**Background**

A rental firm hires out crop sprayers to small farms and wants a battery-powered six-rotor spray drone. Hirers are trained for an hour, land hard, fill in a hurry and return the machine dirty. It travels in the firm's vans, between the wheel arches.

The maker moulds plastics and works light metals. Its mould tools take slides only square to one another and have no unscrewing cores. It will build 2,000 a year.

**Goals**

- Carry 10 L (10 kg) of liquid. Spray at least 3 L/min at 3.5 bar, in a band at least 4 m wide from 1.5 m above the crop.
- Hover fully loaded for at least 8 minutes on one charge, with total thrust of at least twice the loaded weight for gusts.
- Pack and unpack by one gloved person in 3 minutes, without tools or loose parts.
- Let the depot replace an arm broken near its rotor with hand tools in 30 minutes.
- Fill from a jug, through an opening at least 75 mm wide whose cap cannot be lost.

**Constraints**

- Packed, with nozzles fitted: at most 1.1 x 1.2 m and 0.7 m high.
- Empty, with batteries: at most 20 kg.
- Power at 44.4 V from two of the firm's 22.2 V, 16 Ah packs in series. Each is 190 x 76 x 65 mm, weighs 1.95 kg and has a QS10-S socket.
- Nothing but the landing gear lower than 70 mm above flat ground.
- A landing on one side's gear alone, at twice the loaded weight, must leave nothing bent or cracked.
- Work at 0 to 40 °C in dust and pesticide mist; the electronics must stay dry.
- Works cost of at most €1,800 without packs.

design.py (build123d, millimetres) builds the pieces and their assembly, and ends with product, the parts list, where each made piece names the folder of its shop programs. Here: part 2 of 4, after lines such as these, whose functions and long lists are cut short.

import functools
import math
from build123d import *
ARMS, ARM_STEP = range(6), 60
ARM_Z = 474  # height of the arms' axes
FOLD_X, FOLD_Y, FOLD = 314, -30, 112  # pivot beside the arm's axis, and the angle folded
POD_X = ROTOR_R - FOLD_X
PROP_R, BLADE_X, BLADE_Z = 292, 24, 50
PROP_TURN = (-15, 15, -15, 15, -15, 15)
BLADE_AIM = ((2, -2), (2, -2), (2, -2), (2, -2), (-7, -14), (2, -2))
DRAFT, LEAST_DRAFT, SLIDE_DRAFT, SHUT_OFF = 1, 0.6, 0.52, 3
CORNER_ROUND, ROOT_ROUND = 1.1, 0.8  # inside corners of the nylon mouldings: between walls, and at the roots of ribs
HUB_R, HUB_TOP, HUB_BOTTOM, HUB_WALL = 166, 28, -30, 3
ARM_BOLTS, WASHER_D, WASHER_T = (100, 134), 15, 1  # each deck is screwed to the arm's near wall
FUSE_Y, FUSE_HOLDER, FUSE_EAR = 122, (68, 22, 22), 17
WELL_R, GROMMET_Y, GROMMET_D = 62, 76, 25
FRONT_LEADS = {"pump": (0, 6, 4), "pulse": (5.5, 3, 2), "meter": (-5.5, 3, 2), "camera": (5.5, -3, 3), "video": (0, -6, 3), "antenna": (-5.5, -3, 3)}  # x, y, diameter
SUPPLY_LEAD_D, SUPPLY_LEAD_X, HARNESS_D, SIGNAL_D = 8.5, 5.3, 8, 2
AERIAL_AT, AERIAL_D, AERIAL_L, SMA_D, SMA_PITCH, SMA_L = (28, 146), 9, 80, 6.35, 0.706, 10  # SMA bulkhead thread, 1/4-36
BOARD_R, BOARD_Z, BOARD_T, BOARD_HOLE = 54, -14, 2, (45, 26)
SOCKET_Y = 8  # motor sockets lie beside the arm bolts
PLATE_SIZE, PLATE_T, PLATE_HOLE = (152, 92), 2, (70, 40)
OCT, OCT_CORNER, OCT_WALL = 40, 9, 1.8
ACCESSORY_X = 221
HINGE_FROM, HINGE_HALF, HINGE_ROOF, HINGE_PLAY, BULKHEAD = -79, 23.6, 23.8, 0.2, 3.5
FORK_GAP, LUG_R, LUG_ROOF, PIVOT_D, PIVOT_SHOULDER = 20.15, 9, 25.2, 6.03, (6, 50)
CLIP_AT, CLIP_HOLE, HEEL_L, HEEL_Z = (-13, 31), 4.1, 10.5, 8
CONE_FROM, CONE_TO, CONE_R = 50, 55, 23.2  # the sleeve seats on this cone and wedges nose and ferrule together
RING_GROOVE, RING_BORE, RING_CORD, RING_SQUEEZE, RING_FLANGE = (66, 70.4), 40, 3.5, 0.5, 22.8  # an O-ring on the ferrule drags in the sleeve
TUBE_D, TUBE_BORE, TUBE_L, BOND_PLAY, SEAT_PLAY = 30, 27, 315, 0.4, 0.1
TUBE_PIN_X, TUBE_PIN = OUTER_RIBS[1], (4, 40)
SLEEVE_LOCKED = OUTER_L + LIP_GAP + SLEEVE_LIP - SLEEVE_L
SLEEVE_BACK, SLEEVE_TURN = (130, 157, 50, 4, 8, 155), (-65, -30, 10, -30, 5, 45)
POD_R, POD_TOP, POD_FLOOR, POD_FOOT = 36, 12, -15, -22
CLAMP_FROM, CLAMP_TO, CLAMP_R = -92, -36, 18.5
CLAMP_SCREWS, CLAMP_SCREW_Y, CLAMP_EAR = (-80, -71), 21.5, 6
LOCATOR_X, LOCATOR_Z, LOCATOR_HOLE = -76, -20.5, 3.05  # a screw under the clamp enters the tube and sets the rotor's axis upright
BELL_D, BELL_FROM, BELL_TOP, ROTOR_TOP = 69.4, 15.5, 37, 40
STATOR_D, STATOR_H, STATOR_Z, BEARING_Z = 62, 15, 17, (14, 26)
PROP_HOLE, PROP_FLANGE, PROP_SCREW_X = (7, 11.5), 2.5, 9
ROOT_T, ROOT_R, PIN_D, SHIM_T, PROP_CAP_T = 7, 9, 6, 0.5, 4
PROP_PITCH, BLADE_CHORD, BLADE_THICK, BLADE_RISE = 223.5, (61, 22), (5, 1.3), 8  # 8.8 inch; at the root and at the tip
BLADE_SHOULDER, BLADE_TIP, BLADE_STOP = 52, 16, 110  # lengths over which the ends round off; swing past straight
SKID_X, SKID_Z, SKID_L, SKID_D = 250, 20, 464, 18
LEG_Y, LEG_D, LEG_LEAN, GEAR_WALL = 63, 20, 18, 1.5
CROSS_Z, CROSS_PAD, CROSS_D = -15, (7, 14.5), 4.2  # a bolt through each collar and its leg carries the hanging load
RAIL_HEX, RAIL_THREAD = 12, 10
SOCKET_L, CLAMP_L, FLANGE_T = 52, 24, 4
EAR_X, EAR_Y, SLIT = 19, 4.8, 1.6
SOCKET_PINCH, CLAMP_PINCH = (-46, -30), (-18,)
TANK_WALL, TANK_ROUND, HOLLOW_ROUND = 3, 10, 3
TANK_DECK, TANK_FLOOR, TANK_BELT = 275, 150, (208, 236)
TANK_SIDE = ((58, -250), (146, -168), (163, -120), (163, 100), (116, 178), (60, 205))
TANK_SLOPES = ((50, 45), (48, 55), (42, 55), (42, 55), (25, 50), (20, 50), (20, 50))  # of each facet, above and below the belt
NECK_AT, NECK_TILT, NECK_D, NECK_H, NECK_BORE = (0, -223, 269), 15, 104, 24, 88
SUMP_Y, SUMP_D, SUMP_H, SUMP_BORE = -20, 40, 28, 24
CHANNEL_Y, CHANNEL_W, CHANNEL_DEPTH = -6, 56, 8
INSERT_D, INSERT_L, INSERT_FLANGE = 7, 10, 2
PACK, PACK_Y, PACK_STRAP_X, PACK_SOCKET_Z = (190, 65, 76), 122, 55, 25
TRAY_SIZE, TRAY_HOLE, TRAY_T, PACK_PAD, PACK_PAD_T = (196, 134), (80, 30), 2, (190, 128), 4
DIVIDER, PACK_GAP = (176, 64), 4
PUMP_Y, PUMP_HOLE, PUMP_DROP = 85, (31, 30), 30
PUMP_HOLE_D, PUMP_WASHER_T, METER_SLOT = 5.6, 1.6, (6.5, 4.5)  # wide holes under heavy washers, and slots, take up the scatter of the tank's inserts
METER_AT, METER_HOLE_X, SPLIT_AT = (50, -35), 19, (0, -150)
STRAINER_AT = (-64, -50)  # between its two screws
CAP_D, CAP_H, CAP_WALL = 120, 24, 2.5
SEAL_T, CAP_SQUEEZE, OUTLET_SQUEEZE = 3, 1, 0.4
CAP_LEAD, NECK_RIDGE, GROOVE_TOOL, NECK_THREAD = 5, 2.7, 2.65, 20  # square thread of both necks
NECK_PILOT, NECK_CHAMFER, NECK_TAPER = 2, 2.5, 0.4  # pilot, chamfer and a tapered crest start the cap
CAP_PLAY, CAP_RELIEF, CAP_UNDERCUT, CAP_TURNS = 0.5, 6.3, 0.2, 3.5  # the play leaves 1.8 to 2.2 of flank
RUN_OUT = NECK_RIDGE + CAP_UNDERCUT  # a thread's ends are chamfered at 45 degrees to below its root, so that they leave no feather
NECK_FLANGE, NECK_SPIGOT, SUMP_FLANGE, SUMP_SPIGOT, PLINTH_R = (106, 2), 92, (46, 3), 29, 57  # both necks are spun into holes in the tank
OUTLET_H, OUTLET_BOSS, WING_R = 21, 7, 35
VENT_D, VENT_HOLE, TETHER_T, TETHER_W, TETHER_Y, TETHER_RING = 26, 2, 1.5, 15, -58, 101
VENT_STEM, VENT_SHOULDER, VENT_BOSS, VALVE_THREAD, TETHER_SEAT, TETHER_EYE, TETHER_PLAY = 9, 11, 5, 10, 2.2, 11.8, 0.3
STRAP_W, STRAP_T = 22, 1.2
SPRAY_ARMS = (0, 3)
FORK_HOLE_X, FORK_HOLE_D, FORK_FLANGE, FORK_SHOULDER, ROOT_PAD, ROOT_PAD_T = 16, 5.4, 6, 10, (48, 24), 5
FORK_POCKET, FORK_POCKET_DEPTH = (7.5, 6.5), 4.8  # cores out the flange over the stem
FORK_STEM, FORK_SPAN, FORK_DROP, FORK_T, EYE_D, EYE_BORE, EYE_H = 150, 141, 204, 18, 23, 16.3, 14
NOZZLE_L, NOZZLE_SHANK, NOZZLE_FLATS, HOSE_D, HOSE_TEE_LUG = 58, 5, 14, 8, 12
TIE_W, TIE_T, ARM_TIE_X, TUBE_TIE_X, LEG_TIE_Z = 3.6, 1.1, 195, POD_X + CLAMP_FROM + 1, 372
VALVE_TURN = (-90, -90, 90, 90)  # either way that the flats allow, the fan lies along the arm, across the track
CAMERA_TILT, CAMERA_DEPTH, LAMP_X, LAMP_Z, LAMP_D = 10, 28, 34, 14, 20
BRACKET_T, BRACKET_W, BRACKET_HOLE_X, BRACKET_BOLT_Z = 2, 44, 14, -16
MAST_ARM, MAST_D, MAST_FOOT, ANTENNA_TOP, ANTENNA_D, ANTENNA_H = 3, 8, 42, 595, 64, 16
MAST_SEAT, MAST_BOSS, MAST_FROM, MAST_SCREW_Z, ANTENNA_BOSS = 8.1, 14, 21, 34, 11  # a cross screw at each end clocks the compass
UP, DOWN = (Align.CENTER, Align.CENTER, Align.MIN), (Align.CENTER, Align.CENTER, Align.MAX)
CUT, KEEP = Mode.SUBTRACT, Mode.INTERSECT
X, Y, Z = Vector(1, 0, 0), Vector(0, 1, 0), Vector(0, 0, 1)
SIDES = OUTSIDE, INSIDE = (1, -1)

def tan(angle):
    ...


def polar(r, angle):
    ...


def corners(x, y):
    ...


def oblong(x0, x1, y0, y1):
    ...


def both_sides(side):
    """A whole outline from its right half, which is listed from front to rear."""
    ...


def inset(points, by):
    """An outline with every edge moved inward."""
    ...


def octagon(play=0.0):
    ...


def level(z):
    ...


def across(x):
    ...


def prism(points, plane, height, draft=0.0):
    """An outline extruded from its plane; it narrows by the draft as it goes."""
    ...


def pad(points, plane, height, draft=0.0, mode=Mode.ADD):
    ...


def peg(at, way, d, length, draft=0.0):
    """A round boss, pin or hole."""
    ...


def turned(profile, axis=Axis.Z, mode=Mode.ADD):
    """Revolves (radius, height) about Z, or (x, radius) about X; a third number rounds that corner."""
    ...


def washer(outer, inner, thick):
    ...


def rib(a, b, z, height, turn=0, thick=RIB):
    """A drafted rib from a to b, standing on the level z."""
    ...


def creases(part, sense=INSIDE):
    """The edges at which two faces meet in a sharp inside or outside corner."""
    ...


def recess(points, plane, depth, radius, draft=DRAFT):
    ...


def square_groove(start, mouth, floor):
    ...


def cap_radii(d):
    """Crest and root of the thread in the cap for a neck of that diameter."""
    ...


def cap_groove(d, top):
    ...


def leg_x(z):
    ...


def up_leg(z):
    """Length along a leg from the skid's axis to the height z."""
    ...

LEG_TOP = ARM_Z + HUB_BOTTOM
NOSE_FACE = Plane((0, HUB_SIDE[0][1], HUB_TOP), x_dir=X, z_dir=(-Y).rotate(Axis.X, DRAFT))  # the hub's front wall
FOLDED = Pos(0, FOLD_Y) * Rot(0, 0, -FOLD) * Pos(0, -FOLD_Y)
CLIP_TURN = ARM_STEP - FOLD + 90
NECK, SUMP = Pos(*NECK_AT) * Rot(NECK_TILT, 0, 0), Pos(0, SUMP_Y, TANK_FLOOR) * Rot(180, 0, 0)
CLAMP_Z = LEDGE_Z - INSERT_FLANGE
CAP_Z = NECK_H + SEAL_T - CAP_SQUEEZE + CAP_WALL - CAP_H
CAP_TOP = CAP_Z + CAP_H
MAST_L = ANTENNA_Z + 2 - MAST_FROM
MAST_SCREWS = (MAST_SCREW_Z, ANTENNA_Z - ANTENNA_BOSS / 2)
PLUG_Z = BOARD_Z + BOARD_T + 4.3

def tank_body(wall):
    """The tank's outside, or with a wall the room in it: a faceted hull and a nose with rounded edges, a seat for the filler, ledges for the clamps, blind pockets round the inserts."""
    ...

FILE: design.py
def make_tank():
    """Holds 11.6 L to the brim: 10 L and an air space. Its only openings are the filler and the sump."""
    with BuildPart() as tank:
        add(tank_body(0))
        add(tank_body(TANK_WALL), mode=CUT)
        add([seat * peg((0, 0, 1), -Z, d, TANK_WALL + 2) for seat, d in ((NECK, NECK_SPIGOT), (SUMP, SUMP_SPIGOT))], mode=CUT)
    return tank.part


def tank_neck(d, high, bore, flange, spigot):
    """A threaded neck; its spigot and flange are spin-welded to the tank's wall."""
    (wide, thick), root = flange, d / 2 - NECK_RIDGE - CAP_UNDERCUT
    with BuildPart() as neck:
        turned([(bore / 2, -TANK_WALL), (spigot / 2, -TANK_WALL), (spigot / 2, 0), (wide / 2, 0), (wide / 2, thick), (root, thick), (root, thick + CAP_RELIEF),
                (d / 2, thick + CAP_RELIEF + RUN_OUT), (d / 2 - NECK_TAPER, high - NECK_PILOT - NECK_CHAMFER), (root, high - NECK_PILOT), (root, high), (bore / 2, high)])
        add(square_groove(high - NECK_THREAD, d / 2, d / 2 - NECK_RIDGE), mode=CUT)
    return neck.part


def make_filler_neck():
    return tank_neck(NECK_D, NECK_H, NECK_BORE, NECK_FLANGE, NECK_SPIGOT)


def make_sump_neck():
    """Two turns of thread hold the outlet cap"""
    return tank_neck(SUMP_D, SUMP_H, SUMP_BORE, SUMP_FLANGE, SUMP_SPIGOT)


def make_filler_cap(machined=True):
    """Screw cap with a scalloped grip, a sunk lid with four spokes, and a socket for the vent."""
    r, bore, under = CAP_D / 2, NECK_D / 2, CAP_H - CAP_WALL
    crest, root = cap_radii(NECK_D)
    relief = [(root + CAP_UNDERCUT, under), (root + CAP_UNDERCUT, under - CAP_RELIEF), (crest, under - CAP_RELIEF - RUN_OUT), (crest, RUN_OUT), (root + CAP_UNDERCUT, 0)]
    with BuildPart() as cap:
        turned([(0, under), *(relief if machined else [(crest - 0.3, under), (crest - 0.08, 0)]), (bore + 2.75, 0), (bore + 2.5, CAP_H), (bore + 1, CAP_H + 2),
                (bore - 2, CAP_H + 2), (bore - 4, CAP_H), (0, CAP_H)])
        for turn in range(18, 360, 36):  # grip lobes
            lobe = [polar(bore + 1.6, turn - 12), polar(r, turn - 6), polar(r, turn + 6), polar(bore + 1.6, turn + 12), polar(bore + 1.6, turn)]
            pad(lobe, level(0), CAP_H - 3, 2)
            pad([polar(bore + 2.4, turn - 8), polar(r - 1.8, turn - 5), polar(r - 1.8, turn + 5), polar(bore + 2.4, turn + 8), polar(bore + 2.4, turn)], level(0), CAP_H - 5, DRAFT, CUT)
        add([rib((12, 0), (bore - 2.5, 0), CAP_H, 1.4, turn - 90, 3) for turn in range(72, 360, 72)])
        turned([(VENT_D / 2 - 2.4, CAP_H), (VENT_D / 2, CAP_H), (VENT_D / 2 - 0.2, CAP_H + TETHER_SEAT), (VENT_D / 2 - 2.2, CAP_H + TETHER_SEAT)])  # seat for the tether
        add(peg((0, 0, under), -Z, VENT_STEM + 4.4, VENT_BOSS, DRAFT))
        add(peg((0, 0, CAP_H), -Z, VENT_STEM, CAP_WALL + VENT_BOSS, LEAST_DRAFT), mode=CUT)
        if machined:
            add(cap_groove(NECK_D, NECK_H - CAP_Z), mode=CUT)
    return cap.part


VENT_LIFT = TETHER_SEAT + TETHER_T + TETHER_PLAY  # from the cap's lid to the button's rim
VENT_END, VENT_ROOF, VENT_H = 0.2 - VENT_LIFT - CAP_WALL - VENT_BOSS, 3.5, 5.7
TETHER_R = (CAP_TOP + TETHER_SEAT - TETHER_T - NECK_FLANGE[1]) / 2  # inside radius of the loop


def make_vent(machined=True):
    """Button under which the tether's eye turns; the air valve screws into its stem and clamps it in the cap."""
    r, stem, shoulder = VENT_D / 2, VENT_STEM / 2, VENT_SHOULDER / 2
    with BuildPart() as vent:
        turned([(VENT_HOLE / 2, VENT_ROOF), (1.75, VENT_ROOF), (1.9, VENT_END), (stem - 0.2, VENT_END), (stem - 0.12, -VENT_LIFT), (shoulder, -VENT_LIFT), (shoulder + 0.08, VENT_ROOF),
                (r - 2, VENT_ROOF), (r - 1.8, 0), (r, 0), (r - 0.2, 4.5), (r - 1.4, VENT_H), (VENT_HOLE / 2, VENT_H)])
        if machined:
            add([peg((0, 0, VENT_END), Z, d, deep) for d, deep in ((5, VALVE_THREAD + 1.2), (4.2, VALVE_THREAD + 3))], mode=CUT)  # M5
    return vent.part


def make_tether():
    """A strap with an eye under the vent and a ring round the neck."""
    top = TETHER_T + 2 * TETHER_R
    with BuildPart() as tether:
        with BuildSketch():
            Circle(NECK_D / 2 + 5)
            Polygon(*oblong(-TETHER_W / 2, TETHER_W / 2, TETHER_Y, 0), align=None)
            Circle(TETHER_RING / 2, mode=CUT)
        with BuildSketch(level(top)):
            Circle(VENT_D / 2)
            Polygon(*oblong(-TETHER_W / 2, TETHER_W / 2, TETHER_Y, 0), align=None)
            Circle(TETHER_EYE / 2, mode=CUT)
        extrude(amount=TETHER_T)
        end = Face(Wire.make_polygon([(x, TETHER_Y, z) for x, z in oblong(-TETHER_W / 2, TETHER_W / 2, 0, TETHER_T)]))
        revolve(end, Axis((0, TETHER_Y, TETHER_T + TETHER_R), -X), 180)
    return tether.part


def make_cap_seal():
    """Closed-cell foam, which a hand can squeeze over this width; it stays in the cap's relief, behind the thread"""
    return washer(NECK_D + 2 * CAP_PLAY, NECK_BORE, SEAL_T)


def make_outlet_seal():
    """EPDM of 40 Shore A, squeezed 13% on a face 4 wide: 135 N at most, or 2 N m on the cap's wings"""
    return washer(SUMP_D - 5, SUMP_BORE + 2, SEAL_T)


G14_D, G14_PITCH, G18_D, G18_PITCH = 13.16, 1.337, 9.73, 0.907  # G1/4 and G1/8


def make_outlet_cap(machined=True):
    """Wing cap that screws on the sump and takes the G1/4 elbow"""
    bore, (crest, root) = SUMP_D / 2, cap_radii(SUMP_D)
    port = G14_D / 2 if machined else 5.5
    lip = SUMP_BORE / 2 + 0.8
    rim = [(lip - 2, 0), (lip - 1.95, 2), (lip, 2), (lip + 0.04, 0)]  # centres the seal
    relief = [(root + CAP_UNDERCUT, 0), (root + CAP_UNDERCUT, CAP_RELIEF), (crest, CAP_RELIEF + RUN_OUT), (crest, OUTLET_H - RUN_OUT), (root + CAP_UNDERCUT, OUTLET_H)]
    with BuildPart() as cap:
        turned([(port, 0), *rim, *(relief if machined else [(crest - 0.4, 0), (crest - 0.2, OUTLET_H)]), (bore + 3, OUTLET_H), (bore + 2.7, -2), (bore + 1.7, -3),
                (10, -3), (9.8, -OUTLET_BOSS - 3), (port + 0.1 * (not machined), -OUTLET_BOSS - 3)])
        if machined:
            add([half.rotate(Axis.X, 180) for half in cap_groove(SUMP_D, OUTLET_SQUEEZE - SEAL_T)], mode=CUT)
        add([rib((bore + 2, 0), (WING_R, 0), OUTLET_H, -OUTLET_H, turn, 3.6) for turn in range(0, 360, 90)])
    return cap.part


def make_pack_tray():
    """Slotted plate under the two packs"""
    with BuildPart() as tray:
        with BuildSketch():
            RectangleRounded(*TRAY_SIZE, 8)
            with Locations(*corners(*TRAY_HOLE)):
                Circle(2.75, mode=CUT)
            with GridLocations(20, 56, 7, 2):
                SlotOverall(42, 8, rotation=90, mode=CUT)
        extrude(amount=TRAY_T)
    return tray.part


def make_pack_pad():
    """Keeps the packs from sliding and off the screw heads"""
    with BuildPart() as mat:
        with BuildSketch():
            RectangleRounded(*PACK_PAD, 8)
            with Locations(*corners(*TRAY_HOLE)):
                Circle(5, mode=CUT)
        extrude(amount=PACK_PAD_T)
    return mat.part


def make_pack_divider():
    """Self-adhesive foam between the two packs, which leaves them room to swell"""
    with BuildPart() as divider:
        with BuildSketch():
            RectangleRounded(*DIVIDER, 8)
        extrude(amount=PACK_GAP)
    return divider.part


# Spray forks, camera and antenna

TEE_DROP = FORK_STEM + 2


def fork_eye(s):
    """The hole for a nozzle, with two flats that key its shank"""
    top = Plane((s * FORK_SPAN, 0, -FORK_DROP))
    return peg(top.origin, -Z, EYE_BORE, EYE_H, -LEAST_DRAFT) & prism(corners(NOZZLE_FLATS / 2 + 0.1, EYE_D), top, -EYE_H, -LEAST_DRAFT)


def make_nozzle_fork():
    """A stem and two branches of channel section, with an eye for a nozzle at each end; slanting ribs keep the stem from twisting."""
    t, eye, crotch = FORK_T / 2, FORK_SPAN - EYE_BORE / 2 - 1.5, FORK_STEM + 16
    side = [(9, -2), (8, 8 - FORK_STEM), (eye, -FORK_DROP - 1.5), (eye, 0.5 - FORK_DROP - EYE_H), (eye - 2, 0.5 - FORK_DROP - EYE_H)]
    outline = [*side, (0, -crotch), *((-x, z) for x, z in reversed(side))]

    def top(x):
        return side[1][1] + (x - side[1][0]) * (side[2][1] - side[1][1]) / (side[2][0] - side[1][0]) - 2.8

    def bottom(x):
        return -crotch + x * (side[4][1] + crotch) / side[4][0] + 2.8

    wedge = [(-5.7, 0), (5.8, -11.2), (5.8, 11.2)]
    cells = [[(SIDES[k % 2] * x, z - 21 - 14.4 * k) for x, z in wedge] for k in range(8)]
    cells += [[(-5.8, -7.3), (-5.8, -17.8), (5, -7.3)], [(5.8, -125), (-5.2, -135.7), (-5.2, -138.5), (5.8, -138.5)]]
    cells += [[(s * x, bottom(x)), (s * (x + 24), bottom(x + 24)), (s * (x + 24), top(x + 24)), (s * x, top(x))] for x in range(1, 110, 26) for s in SIDES]
    with BuildPart() as fork:
        pad(outline, Plane.XZ, t, 2)
        pad(oblong(-FORK_HOLE_X - 7, FORK_HOLE_X + 7, -FORK_FLANGE, 0), Plane.XZ, t + 2, LEAST_DRAFT)
        fillet(creases(fork.part), CORNER_ROUND)
        mirror(about=Plane.XZ)
        for s in SIDES:
            add(peg((s * FORK_SPAN, 0, -FORK_DROP), -Z, EYE_D, EYE_H))
        add([recess(cell, Plane.XZ.offset(t), 2.5 - FORK_T, CORNER_ROUND) for cell in cells], mode=CUT)
        add(peg((0, t - 1, -TEE_DROP), -Y, 8.8, FORK_T - 1, DRAFT))
        add([fork_eye(s) for s in SIDES], mode=CUT)
        add(recess(corners(*FORK_POCKET), level(0), -FORK_POCKET_DEPTH, CORNER_ROUND, 3), mode=CUT)
        add([peg((s * FORK_HOLE_X, 0, 0), -Z, FORK_HOLE_D, FORK_FLANGE) for s in SIDES], mode=CUT)
        add(peg((0, t, -TEE_DROP), -Y, 3.4, FORK_T), mode=CUT)  # for the hose tee
    return fork.part


def make_fork_pad():
    """Damps the fork; two shoulder screws set its squeeze"""
    with BuildPart() as root:
        with BuildSketch():
            RectangleRounded(*ROOT_PAD, 4)
            with Locations((FORK_HOLE_X, 0), (-FORK_HOLE_X, 0)):
                Circle(FORK_HOLE_D / 2, mode=CUT)
        extrude(amount=ROOT_PAD_T)
    return root.part


BRACKET_LEG, BRACKET_SHELF, BRACKET_R = 22, 30, 2
BRACKET_BEND = 90 + CAMERA_TILT - DRAFT
BRACKET_RISE = 13  # from the bolts to the bend
SHELF = Pos(0, BRACKET_RISE, BRACKET_T + BRACKET_R) * Rot(BRACKET_BEND, 0, 0) * Pos(0, 0, -BRACKET_T - BRACKET_R)  # the shelf's upper face, with z into the sheet
SHELF_HOLE = 18


def make_camera_bracket():
    """Lies on the hub's nose with its bolts on the X axis; the shelf carries the camera."""
    w = BRACKET_W / 2
    with BuildPart() as bracket:
        for plane, y0, y1, hole in ((Plane.XY, BRACKET_RISE - BRACKET_LEG, BRACKET_RISE, 0), (Plane(SHELF), 0, BRACKET_SHELF, SHELF_HOLE)):
            with BuildSketch(plane):
                Polygon(*oblong(-w, w, y0, y1), align=None)
                with Locations((BRACKET_HOLE_X, hole), (-BRACKET_HOLE_X, hole)):
                    Circle(1.7, mode=CUT)
            extrude(amount=BRACKET_T)
        end = Face(Wire.make_polygon([(x, BRACKET_RISE, z) for x, z in oblong(-w, w, 0, BRACKET_T)]))
        revolve(end, Axis((0, BRACKET_RISE, BRACKET_T + BRACKET_R), X), BRACKET_BEND)
    return bracket.part


FOOT_L, FOOT_WALL = 24, 2.5


def foot_section():
    a, b, c = OCT / 2 + HINGE_PLAY, OCT / 2 - OCT_CORNER, OCT / 2 + FOOT_WALL
    return both_sides([(b, OCT / 2), (a, b), (a, -6), (c, -6), (c, b + 1), (b + 1, c), (MAST_BOSS / 2, c), (MAST_BOSS / 2, MAST_FOOT - 1), (MAST_BOSS / 2 - 1, MAST_FOOT)])


def make_mast_foot():
    """A saddle cut from a profile, screwed to the inner arm."""
    with BuildPart() as foot:
        pad(foot_section(), across(-FOOT_L / 2), FOOT_L)
        add([peg((0, -OCT, 0), Y, 3.4, 2 * OCT), peg((0, 0, 0), Z, MAST_SEAT, MAST_FOOT), peg((0, 0, MAST_SCREWS[0]), Y, 3.1, MAST_BOSS)], mode=CUT)
    return foot.part


def make_mast():
    """Plain bar with two parallel tapped cross holes. With the antenna it rings at about 240 Hz, above the blades' 100 to 207 Hz."""
    with BuildPart() as mast:
        Cylinder(MAST_D / 2, MAST_L, align=UP)
        add([peg((0, -MAST_D, z - MAST_FROM), Y, 3, 2 * MAST_D) for z in MAST_SCREWS], mode=CUT)  # M3
    return mast.part


# Bought: propulsion unit and folding propeller

CLAMP_HOLES = [(x, s * CLAMP_SCREW_Y) for x in CLAMP_SCREWS for s in SIDES]
ESC_SIZE, ESC_Z = (46, 38, 14), -12
LAMP_FRONT = 46
POD_NECK = [(-64, -21), (-44, -23), (-16, -32), (-16, 32), (-44, 23), (-64, 21)]  # blends the clamp into the housing


def make_motor_pod():
    """Finned housing: half a clamp for the tube, a room for the speed controller, the bearing post and the lamp's hood."""
    with BuildPart() as fins:
        turned([(0, POD_FOOT), (POD_R - 4, POD_FOOT), (POD_R - 0.5, POD_FLOOR + 8), (0, POD_FLOOR + 8)])
        pad(inset(POD_NECK, 1), level(POD_FLOOR + 8), POD_FOOT - POD_FLOOR - 8, 12)
        add([prism(oblong(x - 0.9, x + 0.9, -POD_R, POD_R), level(0), POD_FOOT) for x in range(-60, 29, 4)], mode=KEEP)
    with BuildPart() as saddle:
        add(peg((CLAMP_FROM, 0, 0), X, 2 * CLAMP_R, -CLAMP_FROM - 25))
        add([peg((x, 0, 0), X, 2 * CLAMP_R + 8, 1.8) for x in range(-64, -33, 4)])
        pad(oblong(CLAMP_SCREWS[0] - 5, CLAMP_SCREWS[1] + 5, -CLAMP_SCREW_Y - 4, CLAMP_SCREW_Y + 4), level(0), -CLAMP_EAR - 2)
        add(peg((LOCATOR_X, 0, 0), -Z, 8, -LOCATOR_Z))
        pad(POD_NECK, level(0), POD_FLOOR, 4)
        split(bisect_by=level(-0.5), keep=Keep.BOTTOM)
    with BuildPart() as pod:
        turned([(0, POD_FLOOR), (POD_R - 3.5, POD_FLOOR), (POD_R, POD_FLOOR + 8), (POD_R, POD_TOP - 3), (BELL_D / 2, POD_TOP), (BELL_D / 2, BELL_FROM - 0.5),
                (14, BELL_FROM - 0.5), (14, STATOR_Z), (13, STATOR_Z), (13, STATOR_Z + STATOR_H), (0, STATOR_Z + STATOR_H)])
        add(prism([(18, -26), (LAMP_FRONT - 3, -19), (LAMP_FRONT, -10), (LAMP_FRONT, 10), (LAMP_FRONT - 3, 19), (18, 26)], level(POD_FLOOR), 19, 4))
        add([fins.part, saddle.part])
        pad(oblong(-FORK_HOLE_X - 8, FORK_HOLE_X + 8, -13.5, 13.5), level(POD_FLOOR), POD_FOOT - POD_FLOOR)
        add([peg((CLAMP_FROM, 0, 0), X, TUBE_D, CLAMP_TO - CLAMP_FROM), peg((CLAMP_TO, 0, -1), X, 20, 14)], mode=CUT)
        pad(corners(ESC_SIZE[0] / 2 + 1, ESC_SIZE[1] / 2 + 1), level(ESC_Z), ESC_SIZE[2] + 6, mode=CUT)
        pad(oblong(LAMP_FRONT - 6, LAMP_FRONT + 1, -14, 14), level(POD_FLOOR), 8, mode=CUT)
        add([peg((0, 0, 6), Z, 19, 30), *(peg((0, 0, z), Z, 22, 6) for z in BEARING_Z)], mode=CUT)
        add(peg((LOCATOR_X, 0, 0), -Z, 3, -LOCATOR_Z), mode=CUT)
        add([peg((x, y, 0), -Z, 3, 10) for x, y in CLAMP_HOLES] + [peg((s * FORK_HOLE_X, 0, POD_FOOT), Z, 4, 9) for s in SIDES], mode=CUT)
    return pod.part


def make_pod_clamp():
    with BuildPart() as cap:
        add(peg((CLAMP_FROM, 0, 0), X, 2 * CLAMP_R, -POD_R - 1 - CLAMP_FROM))
        pad(oblong(CLAMP_SCREWS[0] - 5, CLAMP_SCREWS[1] + 5, -CLAMP_SCREW_Y - 4, CLAMP_SCREW_Y + 4), level(0), CLAMP_EAR)
        add([prism([(-22.5, 0), (22.5, 0), (21, 7), (15, 11), (-15, 11), (-21, 7)], across(x), 1.8) for x in range(-64, -40, 4)])
        split(bisect_by=level(0.5))
        split(bisect_by=level(CLAMP_R - 1), keep=Keep.BOTTOM)
        add([peg((CLAMP_FROM, 0, 0), X, TUBE_D, -CLAMP_FROM), *(peg((x, y, 0), Z, 3.3, CLAMP_EAR) for x, y in CLAMP_HOLES)], mode=CUT)
    return cap.part


def make_speed_controller():
    with BuildPart() as esc:
        Box(*ESC_SIZE[:2], 6, align=UP)  # potted board
        add([peg((-8, y, 9.5), X, 9, 24) for y in (-12, 0, 12)])  # capacitors
    return esc.part


def make_navigation_lamp():
    with BuildPart() as lamp:
        pad([(LAMP_FRONT - 6, -14), (LAMP_FRONT - 2, -14), (LAMP_FRONT, -9), (LAMP_FRONT, 9), (LAMP_FRONT - 2, 14), (LAMP_FRONT - 6, 14)], level(POD_FLOOR), 8)
    return lamp.part


def make_motor_stator():
    """24 wound teeth"""
    with BuildPart() as stator:
        with BuildSketch(level(STATOR_Z)):
            Circle(21)
            with PolarLocations(24.5, 24):
                Rectangle(9, 4.8)
            with PolarLocations(STATOR_D / 2 - 1.3, 24):
                Rectangle(2.2, 6.6)
            Circle(13, mode=CUT)
        extrude(amount=STATOR_H)
    return stator.part


def make_motor_rotor():
    """Bell with 28 magnets, and its shaft."""
    r, gap = BELL_D / 2, STATOR_D / 2 + 0.5
    with BuildPart() as rotor:
        turned([(0, BEARING_Z[0] - 2), (6.5, BEARING_Z[0] - 2), (6.5, BEARING_Z[0]), (5, BEARING_Z[0]), (5, BEARING_Z[1] + 6), (6.5, BEARING_Z[1] + 6), (6.5, BELL_TOP - 4),
                (17, BELL_TOP - 4), (17, BELL_TOP - 2), (r - 1.5, BELL_TOP - 2), (r - 1.5, BELL_FROM), (r, BELL_FROM), (r, BELL_TOP - 5.5), (r - 0.4, BELL_TOP - 5),
                (r, BELL_TOP - 4.5), (r, BELL_TOP - 1), (r - 1, BELL_TOP), (17, BELL_TOP), (17, ROTOR_TOP), (0, ROTOR_TOP)])
        add([prism(oblong(gap, r - 1.2, -2.8, 2.8), level(STATOR_Z), STATOR_H).rotate(Axis.Z, 360 / 28 * k) for k in range(28)])
        add([peg((x, y, ROTOR_TOP), -Z, 3, 6.5) for x, y in corners(*PROP_HOLE)], mode=CUT)
    return rotor.part


def make_bearing_inner():
    return washer(13.8, 10, 6)  # 6900


def make_bearing_outer():
    return washer(22, 13.9, 6)


BAR_TOP = BLADE_Z - ROOT_T / 2 - SHIM_T
PROP_CAP_Z = BLADE_Z + ROOT_T / 2 + SHIM_T


def make_prop_hub():
    with BuildPart() as hub:
        add(peg((0, 0, ROTOR_TOP), Z, 34, PROP_FLANGE))
        with BuildSketch(level(ROTOR_TOP + PROP_FLANGE - 1)):
            SlotCenterToCenter(2 * BLADE_X, 16)
        extrude(amount=BAR_TOP - ROTOR_TOP - PROP_FLANGE + 1)
        for s in SIDES:
            add([peg((s * BLADE_X, 0, BAR_TOP), Z, PIN_D, PROP_CAP_Z - BAR_TOP + 2), peg((s * PROP_SCREW_X, 0, BAR_TOP), Z, 6, PROP_CAP_Z - BAR_TOP)])
            add(peg((s * PROP_SCREW_X, 0, PROP_CAP_Z), -Z, 3, 9), mode=CUT)
        add([peg((x, y, ROTOR_TOP), Z, 3.2, PROP_FLANGE) for x, y in corners(*PROP_HOLE)], mode=CUT)
    return hub.part


def make_prop_cap():
    with BuildPart() as cap:
        with BuildSketch():
            SlotCenterToCenter(2 * BLADE_X, 18)
        extrude(amount=PROP_CAP_T - 1)
        with BuildSketch(level(PROP_CAP_T - 1)):
            SlotCenterToCenter(2 * BLADE_X, 9)
        extrude(amount=2)
        for s in SIDES:
            add([peg((s * BLADE_X, 0, 0), Z, PIN_D + 0.05, 2.3), peg((s * PROP_SCREW_X, 0, 0), Z, 3.2, 6)], mode=CUT)
        add(peg((0, 0, 0), Z, 4, 6), mode=CUT)
    return cap.part


def make_blade_shim():
    return washer(16, PIN_D + 0.1, SHIM_T)


def blade(hand):
    """23 x 8.8 inch blade along +x from its pivot; hand 1 turns anticlockwise seen from above."""
    span = PROP_R - BLADE_X

    def section(x):
        share, root, tip = x / span, min(x / BLADE_SHOULDER, 1), min((span + 0.4 - x) / BLADE_TIP, 1)
        chord, thick = (a + (b - a) * share for a, b in (BLADE_CHORD, BLADE_THICK))
        chord *= math.sin(root * math.pi / 2) ** 0.8 * math.sqrt(tip * (2 - tip))
        pitch = math.degrees(math.atan(PROP_PITCH / (2 * math.pi * (x + BLADE_X)))) * root ** 1.5 * (2.5 - 1.5 * root) * 0.9
        camber, rise = min(0.04 * chord, pitch / 8), BLADE_RISE * share ** 2
        spots = []
        for angle in range(0, 360, 30):
            u, w = polar(1, angle)
            spot = Vector(0, u * chord / 2, w * thick / 2 * (1 + 0.3 * u) + camber * (0.6 - u * u)).rotate(Axis.X, pitch)
            spots.append(Vector(x, hand * spot.Y, spot.Z + rise))
        return Wire([Edge.make_spline(side, parameters=list(range(7))) for side in (spots[:7], spots[6:] + spots[:1])])

    with BuildPart() as wing:
        add(Solid.make_loft([section(6 + (span - 6) * (1 - math.cos(math.pi * k / 20)) / 2) for k in range(1, 21)]))
        with BuildSketch():
            Circle(ROOT_R)
            Polygon((0, -ROOT_R), (12, -ROOT_R + 1), (30, 0), (12, ROOT_R - 1), (0, ROOT_R), align=None)
        extrude(amount=ROOT_T / 2, both=True)
        Cylinder(PIN_D / 2 + 0.04, 2 * ROOT_T, mode=CUT)
    return wing.part


def make_blade_ccw():
    return blade(1)


def make_blade_cw():
    return blade(-1)


def make_outer_tube():
    """Drilled in one jig for the ferrule's pin and the pod's locating screw."""
    with BuildPart() as arm:
        add(washer(TUBE_D, TUBE_BORE, TUBE_L))
        add([peg((0, -TUBE_D, TUBE_PIN_X - BULKHEAD), Y, TUBE_PIN[0], 2 * TUBE_D), peg((0, 0, POD_X + LOCATOR_X - BULKHEAD), X, LOCATOR_HOLE, TUBE_D)], mode=CUT)
    return arm.part


def make_tube_pin():
    """ISO 8752, drawn as it lies in its hole, without its slot"""
    r, end = TUBE_PIN[0] / 2 + 0.02, TUBE_PIN[1]
    with BuildPart() as pin:
        turned([(1.2, 0), (r - 0.2, 0), (r, 0.7), (r, end - 0.7), (r - 0.2, end), (1.2, end)])
    return pin.part


def make_sleeve_ring():
    """Drawn as it lies stretched in its groove."""
    with BuildPart() as ring:
        Torus(CONE_R + RING_SQUEEZE - RING_CORD / 2, RING_CORD / 2)
    return ring.part


# Bought: liquid side

PUMP_PORT_X, PUMP_PORT_Y, PUMP_FOOT = 38, -48, 3
OUTLET_Z = TANK_FLOOR - SUMP_H - SEAL_T + OUTLET_SQUEEZE
ELBOW_DROP, ELBOW_L = 17.5, 30
METER_DROP, METER_L = 14, 30
STRAINER_X, STRAINER_DROP, STRAINER_L = -40, 30, 38  # its axis lies beside its screws, where the hose has room to bend
HOSE_TEE_L, HOSE_TEE_D = 22, 14
FITTING_H = 21

def make_pump():
    """123 x 76 x 52 under its foot: diaphragm head, barbs of 10.5 and 6.5 under clamp nuts, eccentric housing, motor"""
    axis = (0, 0, -PUMP_DROP)
    with BuildPart() as pump:
        with BuildSketch():
            RectangleRounded(76, 76, 5)
            with Locations(*corners(*PUMP_HOLE)):
                Circle(PUMP_HOLE_D / 2, mode=CUT)
        extrude(amount=-PUMP_FOOT)
        with BuildSketch(Plane.XZ.offset(18)):
            with Locations((0, -PUMP_DROP + 1)):
                RectangleRounded(50, 52.5, 8)
        extrude(amount=42)
        pad(oblong(-14, 14, -18, 30), level(-PUMP_FOOT), -8)
        add(peg(Vector(axis) - Y * 18, Y, 46, 56))
        for way, barb in ((-X, 10.5), (X, 6.5)):
            port = Vector(0, PUMP_PORT_Y, -PUMP_DROP)
            add([peg(port, way, barb + 3, PUMP_PORT_X), peg(port + way * PUMP_PORT_X, -way, barb + 7, 11)])
        add([peg((-PUMP_PORT_X, PUMP_PORT_Y, -PUMP_DROP), X, 5, 2 * PUMP_PORT_X), peg(Vector(axis) + Y * 38, -Y, 8.06, 50)], mode=CUT)
    return pump.part


def make_pump_rotor():
    with BuildPart() as rotor:
        add([peg((0, 38.5, -PUMP_DROP), Y, 46, 24), peg((0, -12, -PUMP_DROP), Y, 8, 51)])
        chamfer(rotor.faces().sort_by(Axis.Y)[-1].edges(), 2)
    return rotor.part


def make_flow_meter():
    """A turbine between two push-in ports"""
    with BuildPart() as meter:
        with BuildSketch():
            SlotCenterToCenter(2 * METER_HOLE_X, 11)
            with Locations((METER_HOLE_X, 0), (-METER_HOLE_X, 0)):
                SlotOverall(*METER_SLOT, mode=CUT)
        extrude(amount=-PUMP_FOOT)
        add([peg((0, 0, 0), -Z, 28, 26), peg((0, -METER_L, -METER_DROP), Y, HOSE_TEE_D, 2 * METER_L)])
        add([peg((0, -METER_L, -METER_DROP), Y, 6, 2 * METER_L), *(peg((0, s * METER_L, -METER_DROP), -Y * s, HOSE_D + 0.2, 14) for s in SIDES)], mode=CUT)
    return meter.part


def make_outlet_elbow():
    """G1/4, sealed by an O-ring under its hexagon"""
    with BuildPart() as elbow:
        with BuildSketch():
            RegularPolygon(8, 6, major_radius=False)
        extrude(amount=-5.5)
        add([peg((0, 0, 0), Z, G14_D, 7), peg((0, 0, -5.5), -Z, 21, ELBOW_DROP + 5), peg((0, 0, -ELBOW_DROP), -X, 20, ELBOW_L - 3), peg((0, 0, -ELBOW_DROP), -X, 16, ELBOW_L)])
        add([peg((0, 0, 7), -Z, 8.4, ELBOW_DROP + 12), peg((0, 0, -ELBOW_DROP), -X, 8.2, ELBOW_L), peg((-ELBOW_L, 0, -ELBOW_DROP), X, 12.2, 23)], mode=CUT)
    return elbow.part


def make_hose_tee():
    with BuildPart() as tee:
        add([peg((0, 0, 0), way, HOSE_TEE_D - 3, HOSE_TEE_L) for way in (X, -X, Z)])
        add([peg(way * 7, way, HOSE_TEE_D, HOSE_TEE_L - 10) for way in (X, -X, Z)])
        pad(oblong(-5, 5, -HOSE_TEE_LUG - 5, 0), Plane.XZ.offset(HOSE_TEE_D / 2), -FLANGE_T)
        add([peg((-HOSE_TEE_L, 0, 0), X, 6, 2 * HOSE_TEE_L), peg((0, 0, 0), Z, 6, HOSE_TEE_L), peg((0, 0, -HOSE_TEE_LUG), -Y, 4.4, 8)], mode=CUT)
        add([peg(way * 8, way, HOSE_D + 0.2, HOSE_TEE_L) for way in (X, -X, Z)], mode=CUT)
    return tee.part


def make_nozzle_body():
    """Hollow body with two flats on its M16 x 1 bulkhead shank, a G1/8 inlet and a diaphragm drip valve on one side."""
    valve = (0, 0, -38)
    with BuildPart() as body:
        turned([(0, NOZZLE_SHANK), (8, NOZZLE_SHANK), (8, -EYE_H), (10.5, -EYE_H), (10.5, -EYE_H - 4), (8, -EYE_H - 6), (8, -28), (10, -29), (10, -48), (8, -50), (8, -NOZZLE_L), (0, -NOZZLE_L)])
        add([peg(valve, X, 20, 16), peg(Vector(valve) + X * 24, X, 16, 14)])
        with BuildSketch(across(14)):
            with Locations((0, valve[2])):
                RegularPolygon(14, 10)
        extrude(amount=13)
        add([prism(oblong(-8, 8, s * NOZZLE_FLATS / 2, s * 9), level(-EYE_H), EYE_H + NOZZLE_SHANK) for s in SIDES], mode=CUT)
        add([peg((0, 0, NOZZLE_SHANK), -Z, G18_D, 9), peg((0, 0, 0), -Z, 5, NOZZLE_L)], mode=CUT)
    return body.part


def make_nozzle_nut():
    with BuildPart() as nut:
        with BuildSketch():
            RegularPolygon(9.5, 6, major_radius=False, rotation=30)
            Circle(8, mode=CUT)
        extrude(amount=NOZZLE_SHANK - 1)
    return nut.part


def make_nozzle_cap():
    """Ribbed bayonet cap that stops with the slit of its 110 degree fan tip, and its two wings, square to the body's flats."""
    with BuildPart() as cap:
        turned([(0.5, -NOZZLE_L), (8, -NOZZLE_L), (8, 5 - NOZZLE_L), (13.5, 5 - NOZZLE_L), (13.5, -NOZZLE_L - 6), (7, -NOZZLE_L - 10), (4, -NOZZLE_L - 14), (0.5, -NOZZLE_L - 14)])
        add([prism(oblong(-1.5, 1.5, s * 12, s * 21), level(4 - NOZZLE_L), -9) for s in SIDES])
        add([prism(oblong(12, 14.5, -0.8, 0.8), level(4 - NOZZLE_L), -9).rotate(Axis.Z, turn + step) for turn in (0, 180) for step in range(-60, 61, 30)])
        pad([(-0.7, -NOZZLE_L - 14), (0.7, -NOZZLE_L - 14), (0, -NOZZLE_L - 12.5)], Plane.XZ.offset(-8), 16, mode=CUT)
    return cap.part


def make_nozzle_fitting():
    with BuildPart() as fitting:
        turned([(3, -6), (G18_D / 2, -6), (G18_D / 2, 0), (6.9, 0), (6.9, 18.5), (5, 18.5), (5, 14), (4.1, 14), (4.1, 2.5), (3, 2.5)])
        with BuildSketch():
            RegularPolygon(7, 6, major_radius=False)
            Circle(5, mode=CUT)
        extrude(amount=5)
    return fitting.part


def make_fitting_collar():
    with BuildPart() as collar:
        turned([(4.1, 14), (5, 14), (5, 19.6), (6, 19.6), (6, FITTING_H), (4.1, FITTING_H)])
    return collar.part


def make_strainer():
    """Ball cock, drawn open, and behind it a bowl that unscrews downward, drawn without its mesh; a side bracket carries both"""
    axis = Vector(STRAINER_X, 0, -STRAINER_DROP)
    with BuildPart() as strainer:
        with BuildSketch():
            Polygon((12, -25), (12, 25), (-6, 25), (STRAINER_X - 8, 9), (STRAINER_X - 8, -9), (-6, -25), align=None)
            with Locations((0, METER_HOLE_X), (0, -METER_HOLE_X)):
                SlotOverall(*METER_SLOT, rotation=90, mode=CUT)
        extrude(amount=-PUMP_FOOT)
        add([peg((STRAINER_X, 0, 0), -Z, 16, STRAINER_DROP), peg(axis - Y * STRAINER_L, Y, 20, 2 * STRAINER_L)])
        add([peg(axis + Y * 8 + Z * 3, -Z, 28, 37), peg(axis - Y * 14, -Z, 8, 18)])  # bowl, and the cock's stem
        pad(oblong(STRAINER_X - 4, STRAINER_X + 4, -36, -10), level(-STRAINER_DROP - 16), -4)  # lever
        add([peg(axis - Y * STRAINER_L, Y, 8, 2 * STRAINER_L), peg(axis + Y * 8, -Z, 22, 31)], mode=CUT)
        add([peg(axis + Y * (s * STRAINER_L), -Y * s, 12.2, 16) for s in SIDES], mode=CUT)
    return strainer.part


def make_air_valve():
    """Lets air into the tank as it empties, and no liquid out when it tilts"""
    with BuildPart() as valve:
        with BuildSketch():
            RegularPolygon(6, 6, major_radius=False)
        extrude(amount=-4)
        add([peg((0, 0, 0), Z, 5, VALVE_THREAD), peg((0, 0, 0), -Z, 9, 12)])
        add(peg((0, 0, -12), Z, 2.5, VALVE_THREAD + 12), mode=CUT)
    return valve.part


def make_tank_insert():
    r = INSERT_D / 2 + 0.05
    with BuildPart() as insert:
        turned([(2, INSERT_FLANGE), (6, INSERT_FLANGE), (6, 0), (r, 0), (r, INSERT_FLANGE - INSERT_L), (0, INSERT_FLANGE - INSERT_L), (0, INSERT_FLANGE + 1 - INSERT_L), (2, INSERT_FLANGE + 1 - INSERT_L)])
    return insert.part


# Bought: electrics

CONTROLLER, POWER_MODULE, RECEIVER = (46, 73, 18), (40, 54, 21), (30, 50, 13)
PLUG_END = BOARD_R + 16
SUPPLY_PLUG, SUPPLY_PITCH, SUPPLY_ENTRY = (36, 18, 30), 17, 14
PUMP_PLUG_Z, PUMP_PLUG, PUMP_PLUG_ENTRY = 315, (16, 9, 20), 8
PACK_SOCKET = Plane((PACK[0] / 2, 0, PACK_SOCKET_Z), x_dir=-Y, z_dir=-X)
OUTPUT_SOCKET_H, OUTPUT_PLUG_H = 10, 9
ARM_FUSE, ARM_FUSE_AT = (12, 10, 6), (44, -9)  # on the board, beside each motor socket


def case(size, radius):
    with BuildPart() as box:
        with BuildSketch():
            RectangleRounded(size[0], size[1], radius)
        extrude(amount=size[2])
        chamfer(box.faces().sort_by(Axis.Z)[-1].edges(), 1)
    return box.part


def make_flight_controller():
    return case(CONTROLLER, 4)


def make_power_module():
    return case(POWER_MODULE, 3)


def make_receiver():
    return case(RECEIVER, 2)


def make_arm_fuse():
    return case(ARM_FUSE, 2)


def keyed(half, high):
    """The face of an XT plug: two corners are cut, so that it goes in one way only."""
    return [(-half, -high), (half - high * 0.7, -high), (half, -high * 0.3), (half, high * 0.3), (half - high * 0.7, high), (-half, high)]


def make_pack():
    """The live side of the supply: a QS10-S socket, with sunk female contacts, in one end."""
    with BuildPart() as pack:
        add(case(PACK, 5))
        pad(keyed(SUPPLY_PLUG[0] / 2 - 1.5, SUPPLY_PLUG[1] / 2 - 1.5), PACK_SOCKET, SUPPLY_ENTRY + 0.5, mode=CUT)
    return pack.part


def make_fuse_holder():
    with BuildPart() as holder:
        add(case(FUSE_HOLDER, 4))
        with BuildSketch():
            SlotCenterToCenter(2 * FUSE_EAR, 10, rotation=90)
            with Locations((0, FUSE_EAR), (0, -FUSE_EAR)):
                Circle(2.25, mode=CUT)
        extrude(amount=FLANGE_T)
    return holder.part


def make_output_socket():
    with BuildPart() as socket:
        pad(keyed(5.1, 2.6), Plane.XY, OUTPUT_SOCKET_H)
        pad(keyed(4.4, 1.9), level(OUTPUT_SOCKET_H), -6.5, mode=CUT)
    return socket.part


def make_output_plug():
    with BuildPart() as plug:
        pad(keyed(5.1, 2.6), level(OUTPUT_SOCKET_H), OUTPUT_PLUG_H)
        pad(keyed(4.41, 1.91), level(OUTPUT_SOCKET_H), -6)
    return plug.part


def make_motor_socket():
    with BuildPart() as socket:
        pad(keyed(8, 4.3), across(-17), 17)
        pad(keyed(7, 3.3), across(0), -8, mode=CUT)
    return socket.part


def make_motor_plug():
    with BuildPart() as plug:
        pad(keyed(8, 4.2), across(0), PLUG_END - BOARD_R)
        pad(keyed(7.01, 3.31), across(0), -7.5)
    return plug.part


def make_pump_socket():
    half, high = PUMP_PLUG[0] / 2, PUMP_PLUG[1] / 2
    with BuildPart() as socket:
        pad(keyed(half, high), Plane.XY, PUMP_PLUG[2])
        pad(keyed(half - 1, high - 1), Plane.XY, PUMP_PLUG_ENTRY + 0.5, mode=CUT)
    return socket.part


def cable_plug(size, wall, entry):
    half, high = size[0] / 2, size[1] / 2
    with BuildPart() as plug:
        pad(keyed(half, high), Plane.XY, -size[2])
        pad(keyed(half - wall + 0.01, high - wall + 0.01), Plane.XY, entry)
    return plug.part


def make_pump_plug():
    return cable_plug(PUMP_PLUG, 1, PUMP_PLUG_ENTRY)


def make_supply_plug():
    return cable_plug(SUPPLY_PLUG, 1.5, SUPPLY_ENTRY)


def membrane_grommet(leads):
    """A closed grommet, pierced for each lead, which it grips."""
    r = GROMMET_D / 2
    with BuildPart() as grommet:
        turned([(0, 0), (r - 2, 0), (r - 2, -2), (r + 2, -2, 0.8), (r + 2, 0), (r, 0), (r, HUB_WALL), (r + 2, HUB_WALL), (r + 2, HUB_WALL + 2, 0.8), (r - 2, HUB_WALL + 2), (r - 2, HUB_WALL), (0, HUB_WALL)])
        add([peg((x, y, 0), Z, d, HUB_WALL) for x, y, d in leads], mode=CUT)
    return grommet.part


def make_grommet():
    return membrane_grommet(FRONT_LEADS.values())


def make_supply_grommet():
    return membrane_grommet([(s * SUPPLY_LEAD_X, 0, SUPPLY_LEAD_D) for s in SIDES])


def make_camera():
    front = Plane.XZ.offset(CAMERA_DEPTH / 2)
    with BuildPart() as camera:
        with BuildSketch(front):
            with Locations((0, LAMP_Z)):
                SlotCenterToCenter(2 * LAMP_X, 2 * LAMP_Z)
            Polygon((-27, LAMP_Z), (27, LAMP_Z), (27, 27), (20, 34), (-20, 34), (-27, 27), align=None)
        extrude(amount=-CAMERA_DEPTH)
        pad([(-CAMERA_DEPTH / 2 - 1, 26), (6 - CAMERA_DEPTH / 2, 35), (-CAMERA_DEPTH / 2 - 1, 35)], across(-30), 60, mode=CUT)
        add([peg((s * LAMP_X, -CAMERA_DEPTH / 2, LAMP_Z), Y, LAMP_D, 3) for s in SIDES], mode=CUT)
        add(peg((0, -CAMERA_DEPTH / 2, LAMP_Z), -Y, 16, 6))
        add(peg((0, -CAMERA_DEPTH / 2 - 6, LAMP_Z), Y, 11, 1.5), mode=CUT)
        add([peg((s * BRACKET_HOLE_X, 0, 0), Z, 3, 7) for s in SIDES], mode=CUT)
    return camera.part


def make_camera_lamp():
    with BuildPart() as lamp:
        turned([(0, 0), (LAMP_D / 2, 0), (LAMP_D / 2, 2), (5, 2.6), (0, 2.8)])
    return lamp.part


def make_antenna():
    """Puck with a socket for the mast; the cross hole lies along its compass's forward axis."""
    r = ANTENNA_D / 2
    with BuildPart() as puck:
        turned([(0, -ANTENNA_BOSS), (MAST_BOSS / 2 + 1, -ANTENNA_BOSS), (MAST_BOSS / 2 + 1, 0), (r - 8, 0), (r - 2, 2), (r, 6), (r, 10), (r - 2, 13.5), (r - 6, ANTENNA_H - 0.6),
                (r - 9, ANTENNA_H - 0.2), (r - 9.2, ANTENNA_H - 1), (r - 10, ANTENNA_H - 1), (r - 10.2, ANTENNA_H), (0, ANTENNA_H)])
        pad(oblong(-r, r, MAST_BOSS / 2, r), level(0), -ANTENNA_BOSS, mode=CUT)
        add([peg((0, 0, -ANTENNA_BOSS), Z, MAST_SEAT, ANTENNA_BOSS + 2), peg((0, 0, -ANTENNA_BOSS / 2), Y, 3.1, MAST_BOSS)], mode=CUT)
    return puck.part


def make_aerial():
    """Stub aerial of the radio link, on an SMA bulkhead with a sealing washer"""
    r = AERIAL_D / 2
    with BuildPart() as aerial:
        turned([(0, SMA_L), (SMA_D / 2, SMA_L), (SMA_D / 2, 0), (r + 0.5, 0), (r + 0.5, -16), (r, -17), (r - 0.7, -AERIAL_L, 3), (0, -AERIAL_L)])
    return aerial.part


def make_aerial_nut():
    with BuildPart() as nut:
        with BuildSketch():
            RegularPolygon(4, 6, major_radius=False)
            Circle(SMA_D / 2, mode=CUT)
        extrude(amount=2.5)
    return nut.part


# Bought: straps, ties and fasteners

def make_pack_strap():
    outline = oblong(-PACK[1] - PACK_GAP / 2, PACK[1] + PACK_GAP / 2, 0, TRAY_T + PACK_PAD_T + PACK[2])
    with BuildPart() as strap:
        pad(inset(outline, -STRAP_T), across(-STRAP_W / 2), STRAP_W)
        pad(outline, across(-STRAP_W / 2), STRAP_W, mode=CUT)
    return strap.part


RAIL_Z = CLAMP_Z + CROSS_Z * math.cos(math.radians(LEG_LEAN))


def make_front_strap():
    """Runs from rail to rail through the channel in the deck."""
    floor, r = TANK_DECK - CHANNEL_DEPTH, RAIL_HEX / math.sqrt(3)
    shoulder = TANK_SIDE[2][0] - (floor - TANK_BELT[1]) * tan(TANK_SLOPES[3][0])
    under = both_sides([(leg_x(RAIL_Z) + r * 0.65, RAIL_Z + r * 0.7), (shoulder, floor)])
    with BuildPart() as strap:
        with BuildSketch(Plane.XZ):
            Polygon(*inset(under, -STRAP_T), align=None)
            Polygon(*oblong(-shoulder + 10, -shoulder + 65, floor, floor + 2 * STRAP_T), align=None)  # the lapped end
            Polygon(*under, (under[-1][0], 0), (under[0][0], 0), align=None, mode=CUT)
            with Locations(*((s * leg_x(RAIL_Z), RAIL_Z) for s in SIDES)):
                Circle(r + STRAP_T)
                Circle(r, mode=CUT)
        extrude(amount=STRAP_W / 2, both=True)
    return strap.part


ARM_TIE_EYE, TUBE_TIE_EYE = (0, -OCT / 2 - TIE_T - HOSE_D / 2 - 0.2), polar(CLAMP_R + TIE_T + HOSE_D / 2 + 0.2, -45)
LEG_TIE_EYE = (LEG_D / 2 + TIE_T + HOSE_D / 2 + 0.2, 0)


def make_arm_tie():
    with BuildPart() as tie:
        with BuildSketch(Plane.YZ):
            Polygon(*octagon(TIE_T), align=None)
            with Locations(ARM_TIE_EYE):
                Circle(HOSE_D / 2 + 0.2 + TIE_T)
                Circle(HOSE_D / 2 + 0.1, mode=CUT)
            Polygon(*octagon(), align=None, mode=CUT)
        extrude(amount=TIE_W)
    return tie.part


def round_tie(d, eye):
    with BuildPart() as tie:
        with BuildSketch(Plane.YZ):
            Circle(d / 2 + TIE_T)
            with Locations(eye):
                Circle(HOSE_D / 2 + 0.2 + TIE_T)
                Circle(HOSE_D / 2 + 0.1, mode=CUT)
            Circle(d / 2, mode=CUT)
        extrude(amount=TIE_W)
    return tie.part


def make_tube_tie():
    """Lies round the end of the pod's clamp, clear of the arm clip."""
    return round_tie(2 * CLAMP_R, TUBE_TIE_EYE)


def make_leg_tie():
    return round_tie(LEG_D, LEG_TIE_EYE)


def make_plug_tie():
    half, deep = PUMP_PLUG[0] / 2, LEG_D / 2 + PUMP_PLUG[1]
    with BuildPart() as tie:
        with BuildSketch():
            for grow, mode in ((TIE_T, Mode.ADD), (0, CUT)):
                Circle(LEG_D / 2 + grow, mode=mode)
                Polygon(*oblong(-half - grow, half + grow, -deep - grow, -2), align=None, mode=mode)
        extrude(amount=TIE_W)
    return tie.part


def make_skid_plug():
    """Its four fins are drawn as they lie in the tube."""
    r = SKID_D / 2 - GEAR_WALL + 0.03
    with BuildPart() as plug:
        fins = [p for z in (-1.5, -4, -6.5, -9) for p in ((r - 1.2, z), (r, z), (r, z - 0.9), (r - 1.2, z - 1.2))]
        turned([(0, 3), (SKID_D / 2 - 1, 3), (SKID_D / 2, 2), (SKID_D / 2, 0), (r - 1.2, 0), *fins, (r - 1.2, -11), (r - 2.4, -11), (r - 2.4, 0), (0, 0)])
    return plug.part


def screw(d, length, head, key=0.0):
    """A screw from its head's outline; the head bears on z = 0."""
    with BuildPart() as part:
        turned([(0, -length), (d * 0.38, -length), (d / 2, d * 0.12 - length), (d / 2, 0), *head, (0, head[-1][1])])
        if key:
            with BuildSketch(level(head[-1][1])):
                RegularPolygon(key / 2, 6, major_radius=False)
            extrude(amount=-head[-1][1] * 0.6, mode=CUT)
    return part.part


def cap_screw(d, length):
    """ISO 4762"""
    r, key = {3: (2.75, 2.5), 4: (3.5, 3), 5: (4.25, 4)}[d]
    return screw(d, length, [(r, 0), (r, 0.9 * d), (r - 0.1 * d, d)], key)


def make_fork_screw():
    """Shoulder screw 5 x 10 with an M4 thread; the shoulder seats on z = 0."""
    top = FORK_SHOULDER + 4
    with BuildPart() as part:
        turned([(0, -8), (1.6, -8), (2, -7.6), (2, -2), (1.5, -2), (1.5, 0), (2.5, 0), (2.5, FORK_SHOULDER), (4.5, FORK_SHOULDER), (4.5, top - 0.4), (4.1, top), (0, top)])
        with BuildSketch(level(top)):
            RegularPolygon(1.25, 6, major_radius=False)
        extrude(amount=-2, mode=CUT)
    return part.part


def make_pivot_bolt():
    """ISO 7379: lugs and tongue all bear on the ground shoulder, and the nut stops on its end."""
    r, length, top = PIVOT_SHOULDER[0] / 2, PIVOT_SHOULDER[1], 4.5
    with BuildPart() as part:
        turned([(0, -length - 9.5), (2, -length - 9.5), (2.5, -length - 9), (2.5, -length), (r, -length), (r, 0), (5, 0), (5, top - 0.5), (4.5, top), (0, top)])
        with BuildSketch(level(top)):
            RegularPolygon(1.5, 6, major_radius=False)
        extrude(amount=-2.5, mode=CUT)
    return part.part


def make_arm_bolt():
    """Socket screw M5 x 12 with a captive large washer, which bears on z = 0."""
    return screw(5, 12 - WASHER_T, [(WASHER_D / 2, 0), (WASHER_D / 2, WASHER_T), (4.25, WASHER_T), (4.25, WASHER_T + 4.5), (3.75, WASHER_T + 5)], 4)


def button_screw(d, length):
    """ISO 7380"""
    r, high = 0.95 * d, 0.55 * d
    return screw(d, length, [(r, 0), (r, 0.15 * high), (0.9 * r, 0.4 * high), (0.42 * r, high)], {3: 2, 4: 2.5}[d])


def tapping_screw(d, length):
    r, high = 0.95 * d, 0.83 * d
    with BuildPart() as part:
        turned([(0, -length), (0.1 * d, -length), (d / 2, 0.8 * d - length), (d / 2, 0), (r, 0), (r, 0.58 * high), (0.65 * r, high), (0, high)])
    return part.part


def lock_nut(d):
    """ISO 10511"""
    flats, body, high = {3: (5.5, 2.4, 4), 4: (7, 3.2, 5), 5: (8, 4.7, 6.2)}[d]
    with BuildPart() as nut:
        with BuildSketch():
            RegularPolygon(flats / 2, 6, major_radius=False)
        extrude(amount=body)
        Cylinder(flats * 0.45, high, align=UP)
        Cylinder(d / 2, high, align=UP, mode=CUT)
    return nut.part


def make_canopy_insert():
    with BuildPart() as insert:
        Cylinder(2, 4, align=DOWN)
        Cylinder(1.5, 4, align=DOWN, mode=CUT)
    return insert.part


# Where everything stands

def facing(at, way):
    return Plane(Vector(*at), z_dir=way).location


HUB = Pos(0, 0, ARM_Z)
INNER = [HUB * Rot(0, 0, ARM_STEP * k) for k in ARMS]
HINGE = [arm * Pos(FOLD_X, 0) for arm in INNER]
OUTER = [hinge * FOLDED for hinge in HINGE]
CLIP = [hinge * Pos(*CLIP_AT) * Rot(0, 0, CLIP_TURN) for hinge in HINGE]
POD = [arm * Pos(POD_X, 0) for arm in OUTER]
SLEEVE = [OUTER[k] * Pos(SLEEVE_LOCKED + SLEEVE_BACK[k], 0) * Rot(SLEEVE_TURN[k], 0, 0) for k in ARMS]
SLEEVE_HALVES = [sleeve * Rot(turn, 0, 0) for sleeve in SLEEVE for turn in (0, 180)]
INWARD = math.degrees(math.atan2(-POD[0].position.Y, -POD[0].position.X)) + FOLD  # from a pod's axis to the hub's centre
ROTOR = [POD[k] * Rot(0, 0, INWARD - 90 + PROP_TURN[k]) for k in ARMS]
BLADE_TURN = [[90 + aim - PROP_TURN[k] for aim in BLADE_AIM[k]] for k in ARMS]  # from the clamp's bar
BLADE = [[ROTOR[k] * Pos(s * BLADE_X, 0, BLADE_Z) * Rot(0, 0, turn) for s, turn in zip(SIDES, BLADE_TURN[k])] for k in ARMS]
GEAR = [Rot(0, 0, turn) for turn in (0, 180)]
LEG = [side * Pos(SKID_X, y, SKID_Z) * Rot(0, -LEG_LEAN, 0) for side in GEAR for y in (-LEG_Y, LEG_Y)]
SOCKET = [leg * Pos(0, 0, up_leg(LEG_TOP)) for leg in LEG]
CLAMP = [leg * Pos(0, 0, up_leg(CLAMP_Z)) for leg in LEG]
SKID_ENDS = [side * facing((SKID_X, s * SKID_L / 2, SKID_Z), Y * s) for side in GEAR for s in SIDES]
SKID_TEES = [leg * Rot(0, 0, turn) for leg in LEG for turn in (90, -90)]
OUTWARD = [Rot(turn, 0, 0) for turn in (90, -90)] * 2  # z points away from the other leg of the pair
PINCHES = [collar * Pos(EAR_X, 0, z) * out for collars, levels in ((SOCKET, SOCKET_PINCH), (CLAMP, CLAMP_PINCH)) for collar, out in zip(collars, OUTWARD) for z in levels]
CROSSES = [collar * Pos(0, 0, CROSS_Z) * out for collar, out in zip(SOCKET + CLAMP, OUTWARD * 2)]
FORK = [POD[k] * Pos(0, 0, POD_FOOT + FORK_FLANGE - FORK_SHOULDER) for k in SPRAY_ARMS]
EYES = [fork * Pos(s * FORK_SPAN, 0, -FORK_DROP) for fork in FORK for s in SIDES]
NOZZLE = [eye * Rot(0, 0, turn) for eye, turn in zip(EYES, VALVE_TURN)]
FITTINGS = [eye * Pos(0, 0, NOZZLE_SHANK) for eye in EYES]
UNDER_TANK = TANK_FLOOR - INSERT_FLANGE
HOSE_TEE = [*(fork * Pos(0, (FORK_T + HOSE_TEE_D) / 2, HOSE_TEE_LUG - TEE_DROP) for fork in FORK),
            Pos(SPLIT_AT[0], SPLIT_AT[1] + HOSE_TEE_LUG, UNDER_TANK - HOSE_TEE_D / 2) * Rot(-90, 0, 0)]
HOSE_TEE_LUGS = [tee * facing((0, FLANGE_T - HOSE_TEE_D / 2, -HOSE_TEE_LUG), Y) for tee in HOSE_TEE]
PUMP, METER, STRAINER = Pos(0, PUMP_Y, UNDER_TANK), Pos(*METER_AT, UNDER_TANK), Pos(*STRAINER_AT, UNDER_TANK)
ELBOW = Pos(0, SUMP_Y, OUTLET_Z - OUTLET_BOSS - 3) * Rot(0, 0, 90)
TRAY = Pos(0, PACK_Y, TANK_DECK + INSERT_FLANGE)
PACKS = [TRAY * Pos(0, s * (PACK[1] + PACK_GAP) / 2, TRAY_T + PACK_PAD_T) for s in SIDES]
BRACKET = HUB * NOSE_FACE.location * Pos(0, BRACKET_BOLT_Z - HUB_TOP)
CAMERA = BRACKET * SHELF * Pos(0, SHELF_HOLE) * Rot(180, 0, 0)
MAST = INNER[MAST_ARM] * Pos(ACCESSORY_X, 0)
PLATE = HUB * Pos(0, 0, HUB_TOP + PLATE_T)
PUMP_SOCKET = LEG[1] * Pos(0, -(LEG_D + PUMP_PLUG[1]) / 2, up_leg(PUMP_PLUG_Z))
MOTOR_SOCKETS = [arm * Pos(BOARD_R, SOCKET_Y, PLUG_Z) for arm in INNER]
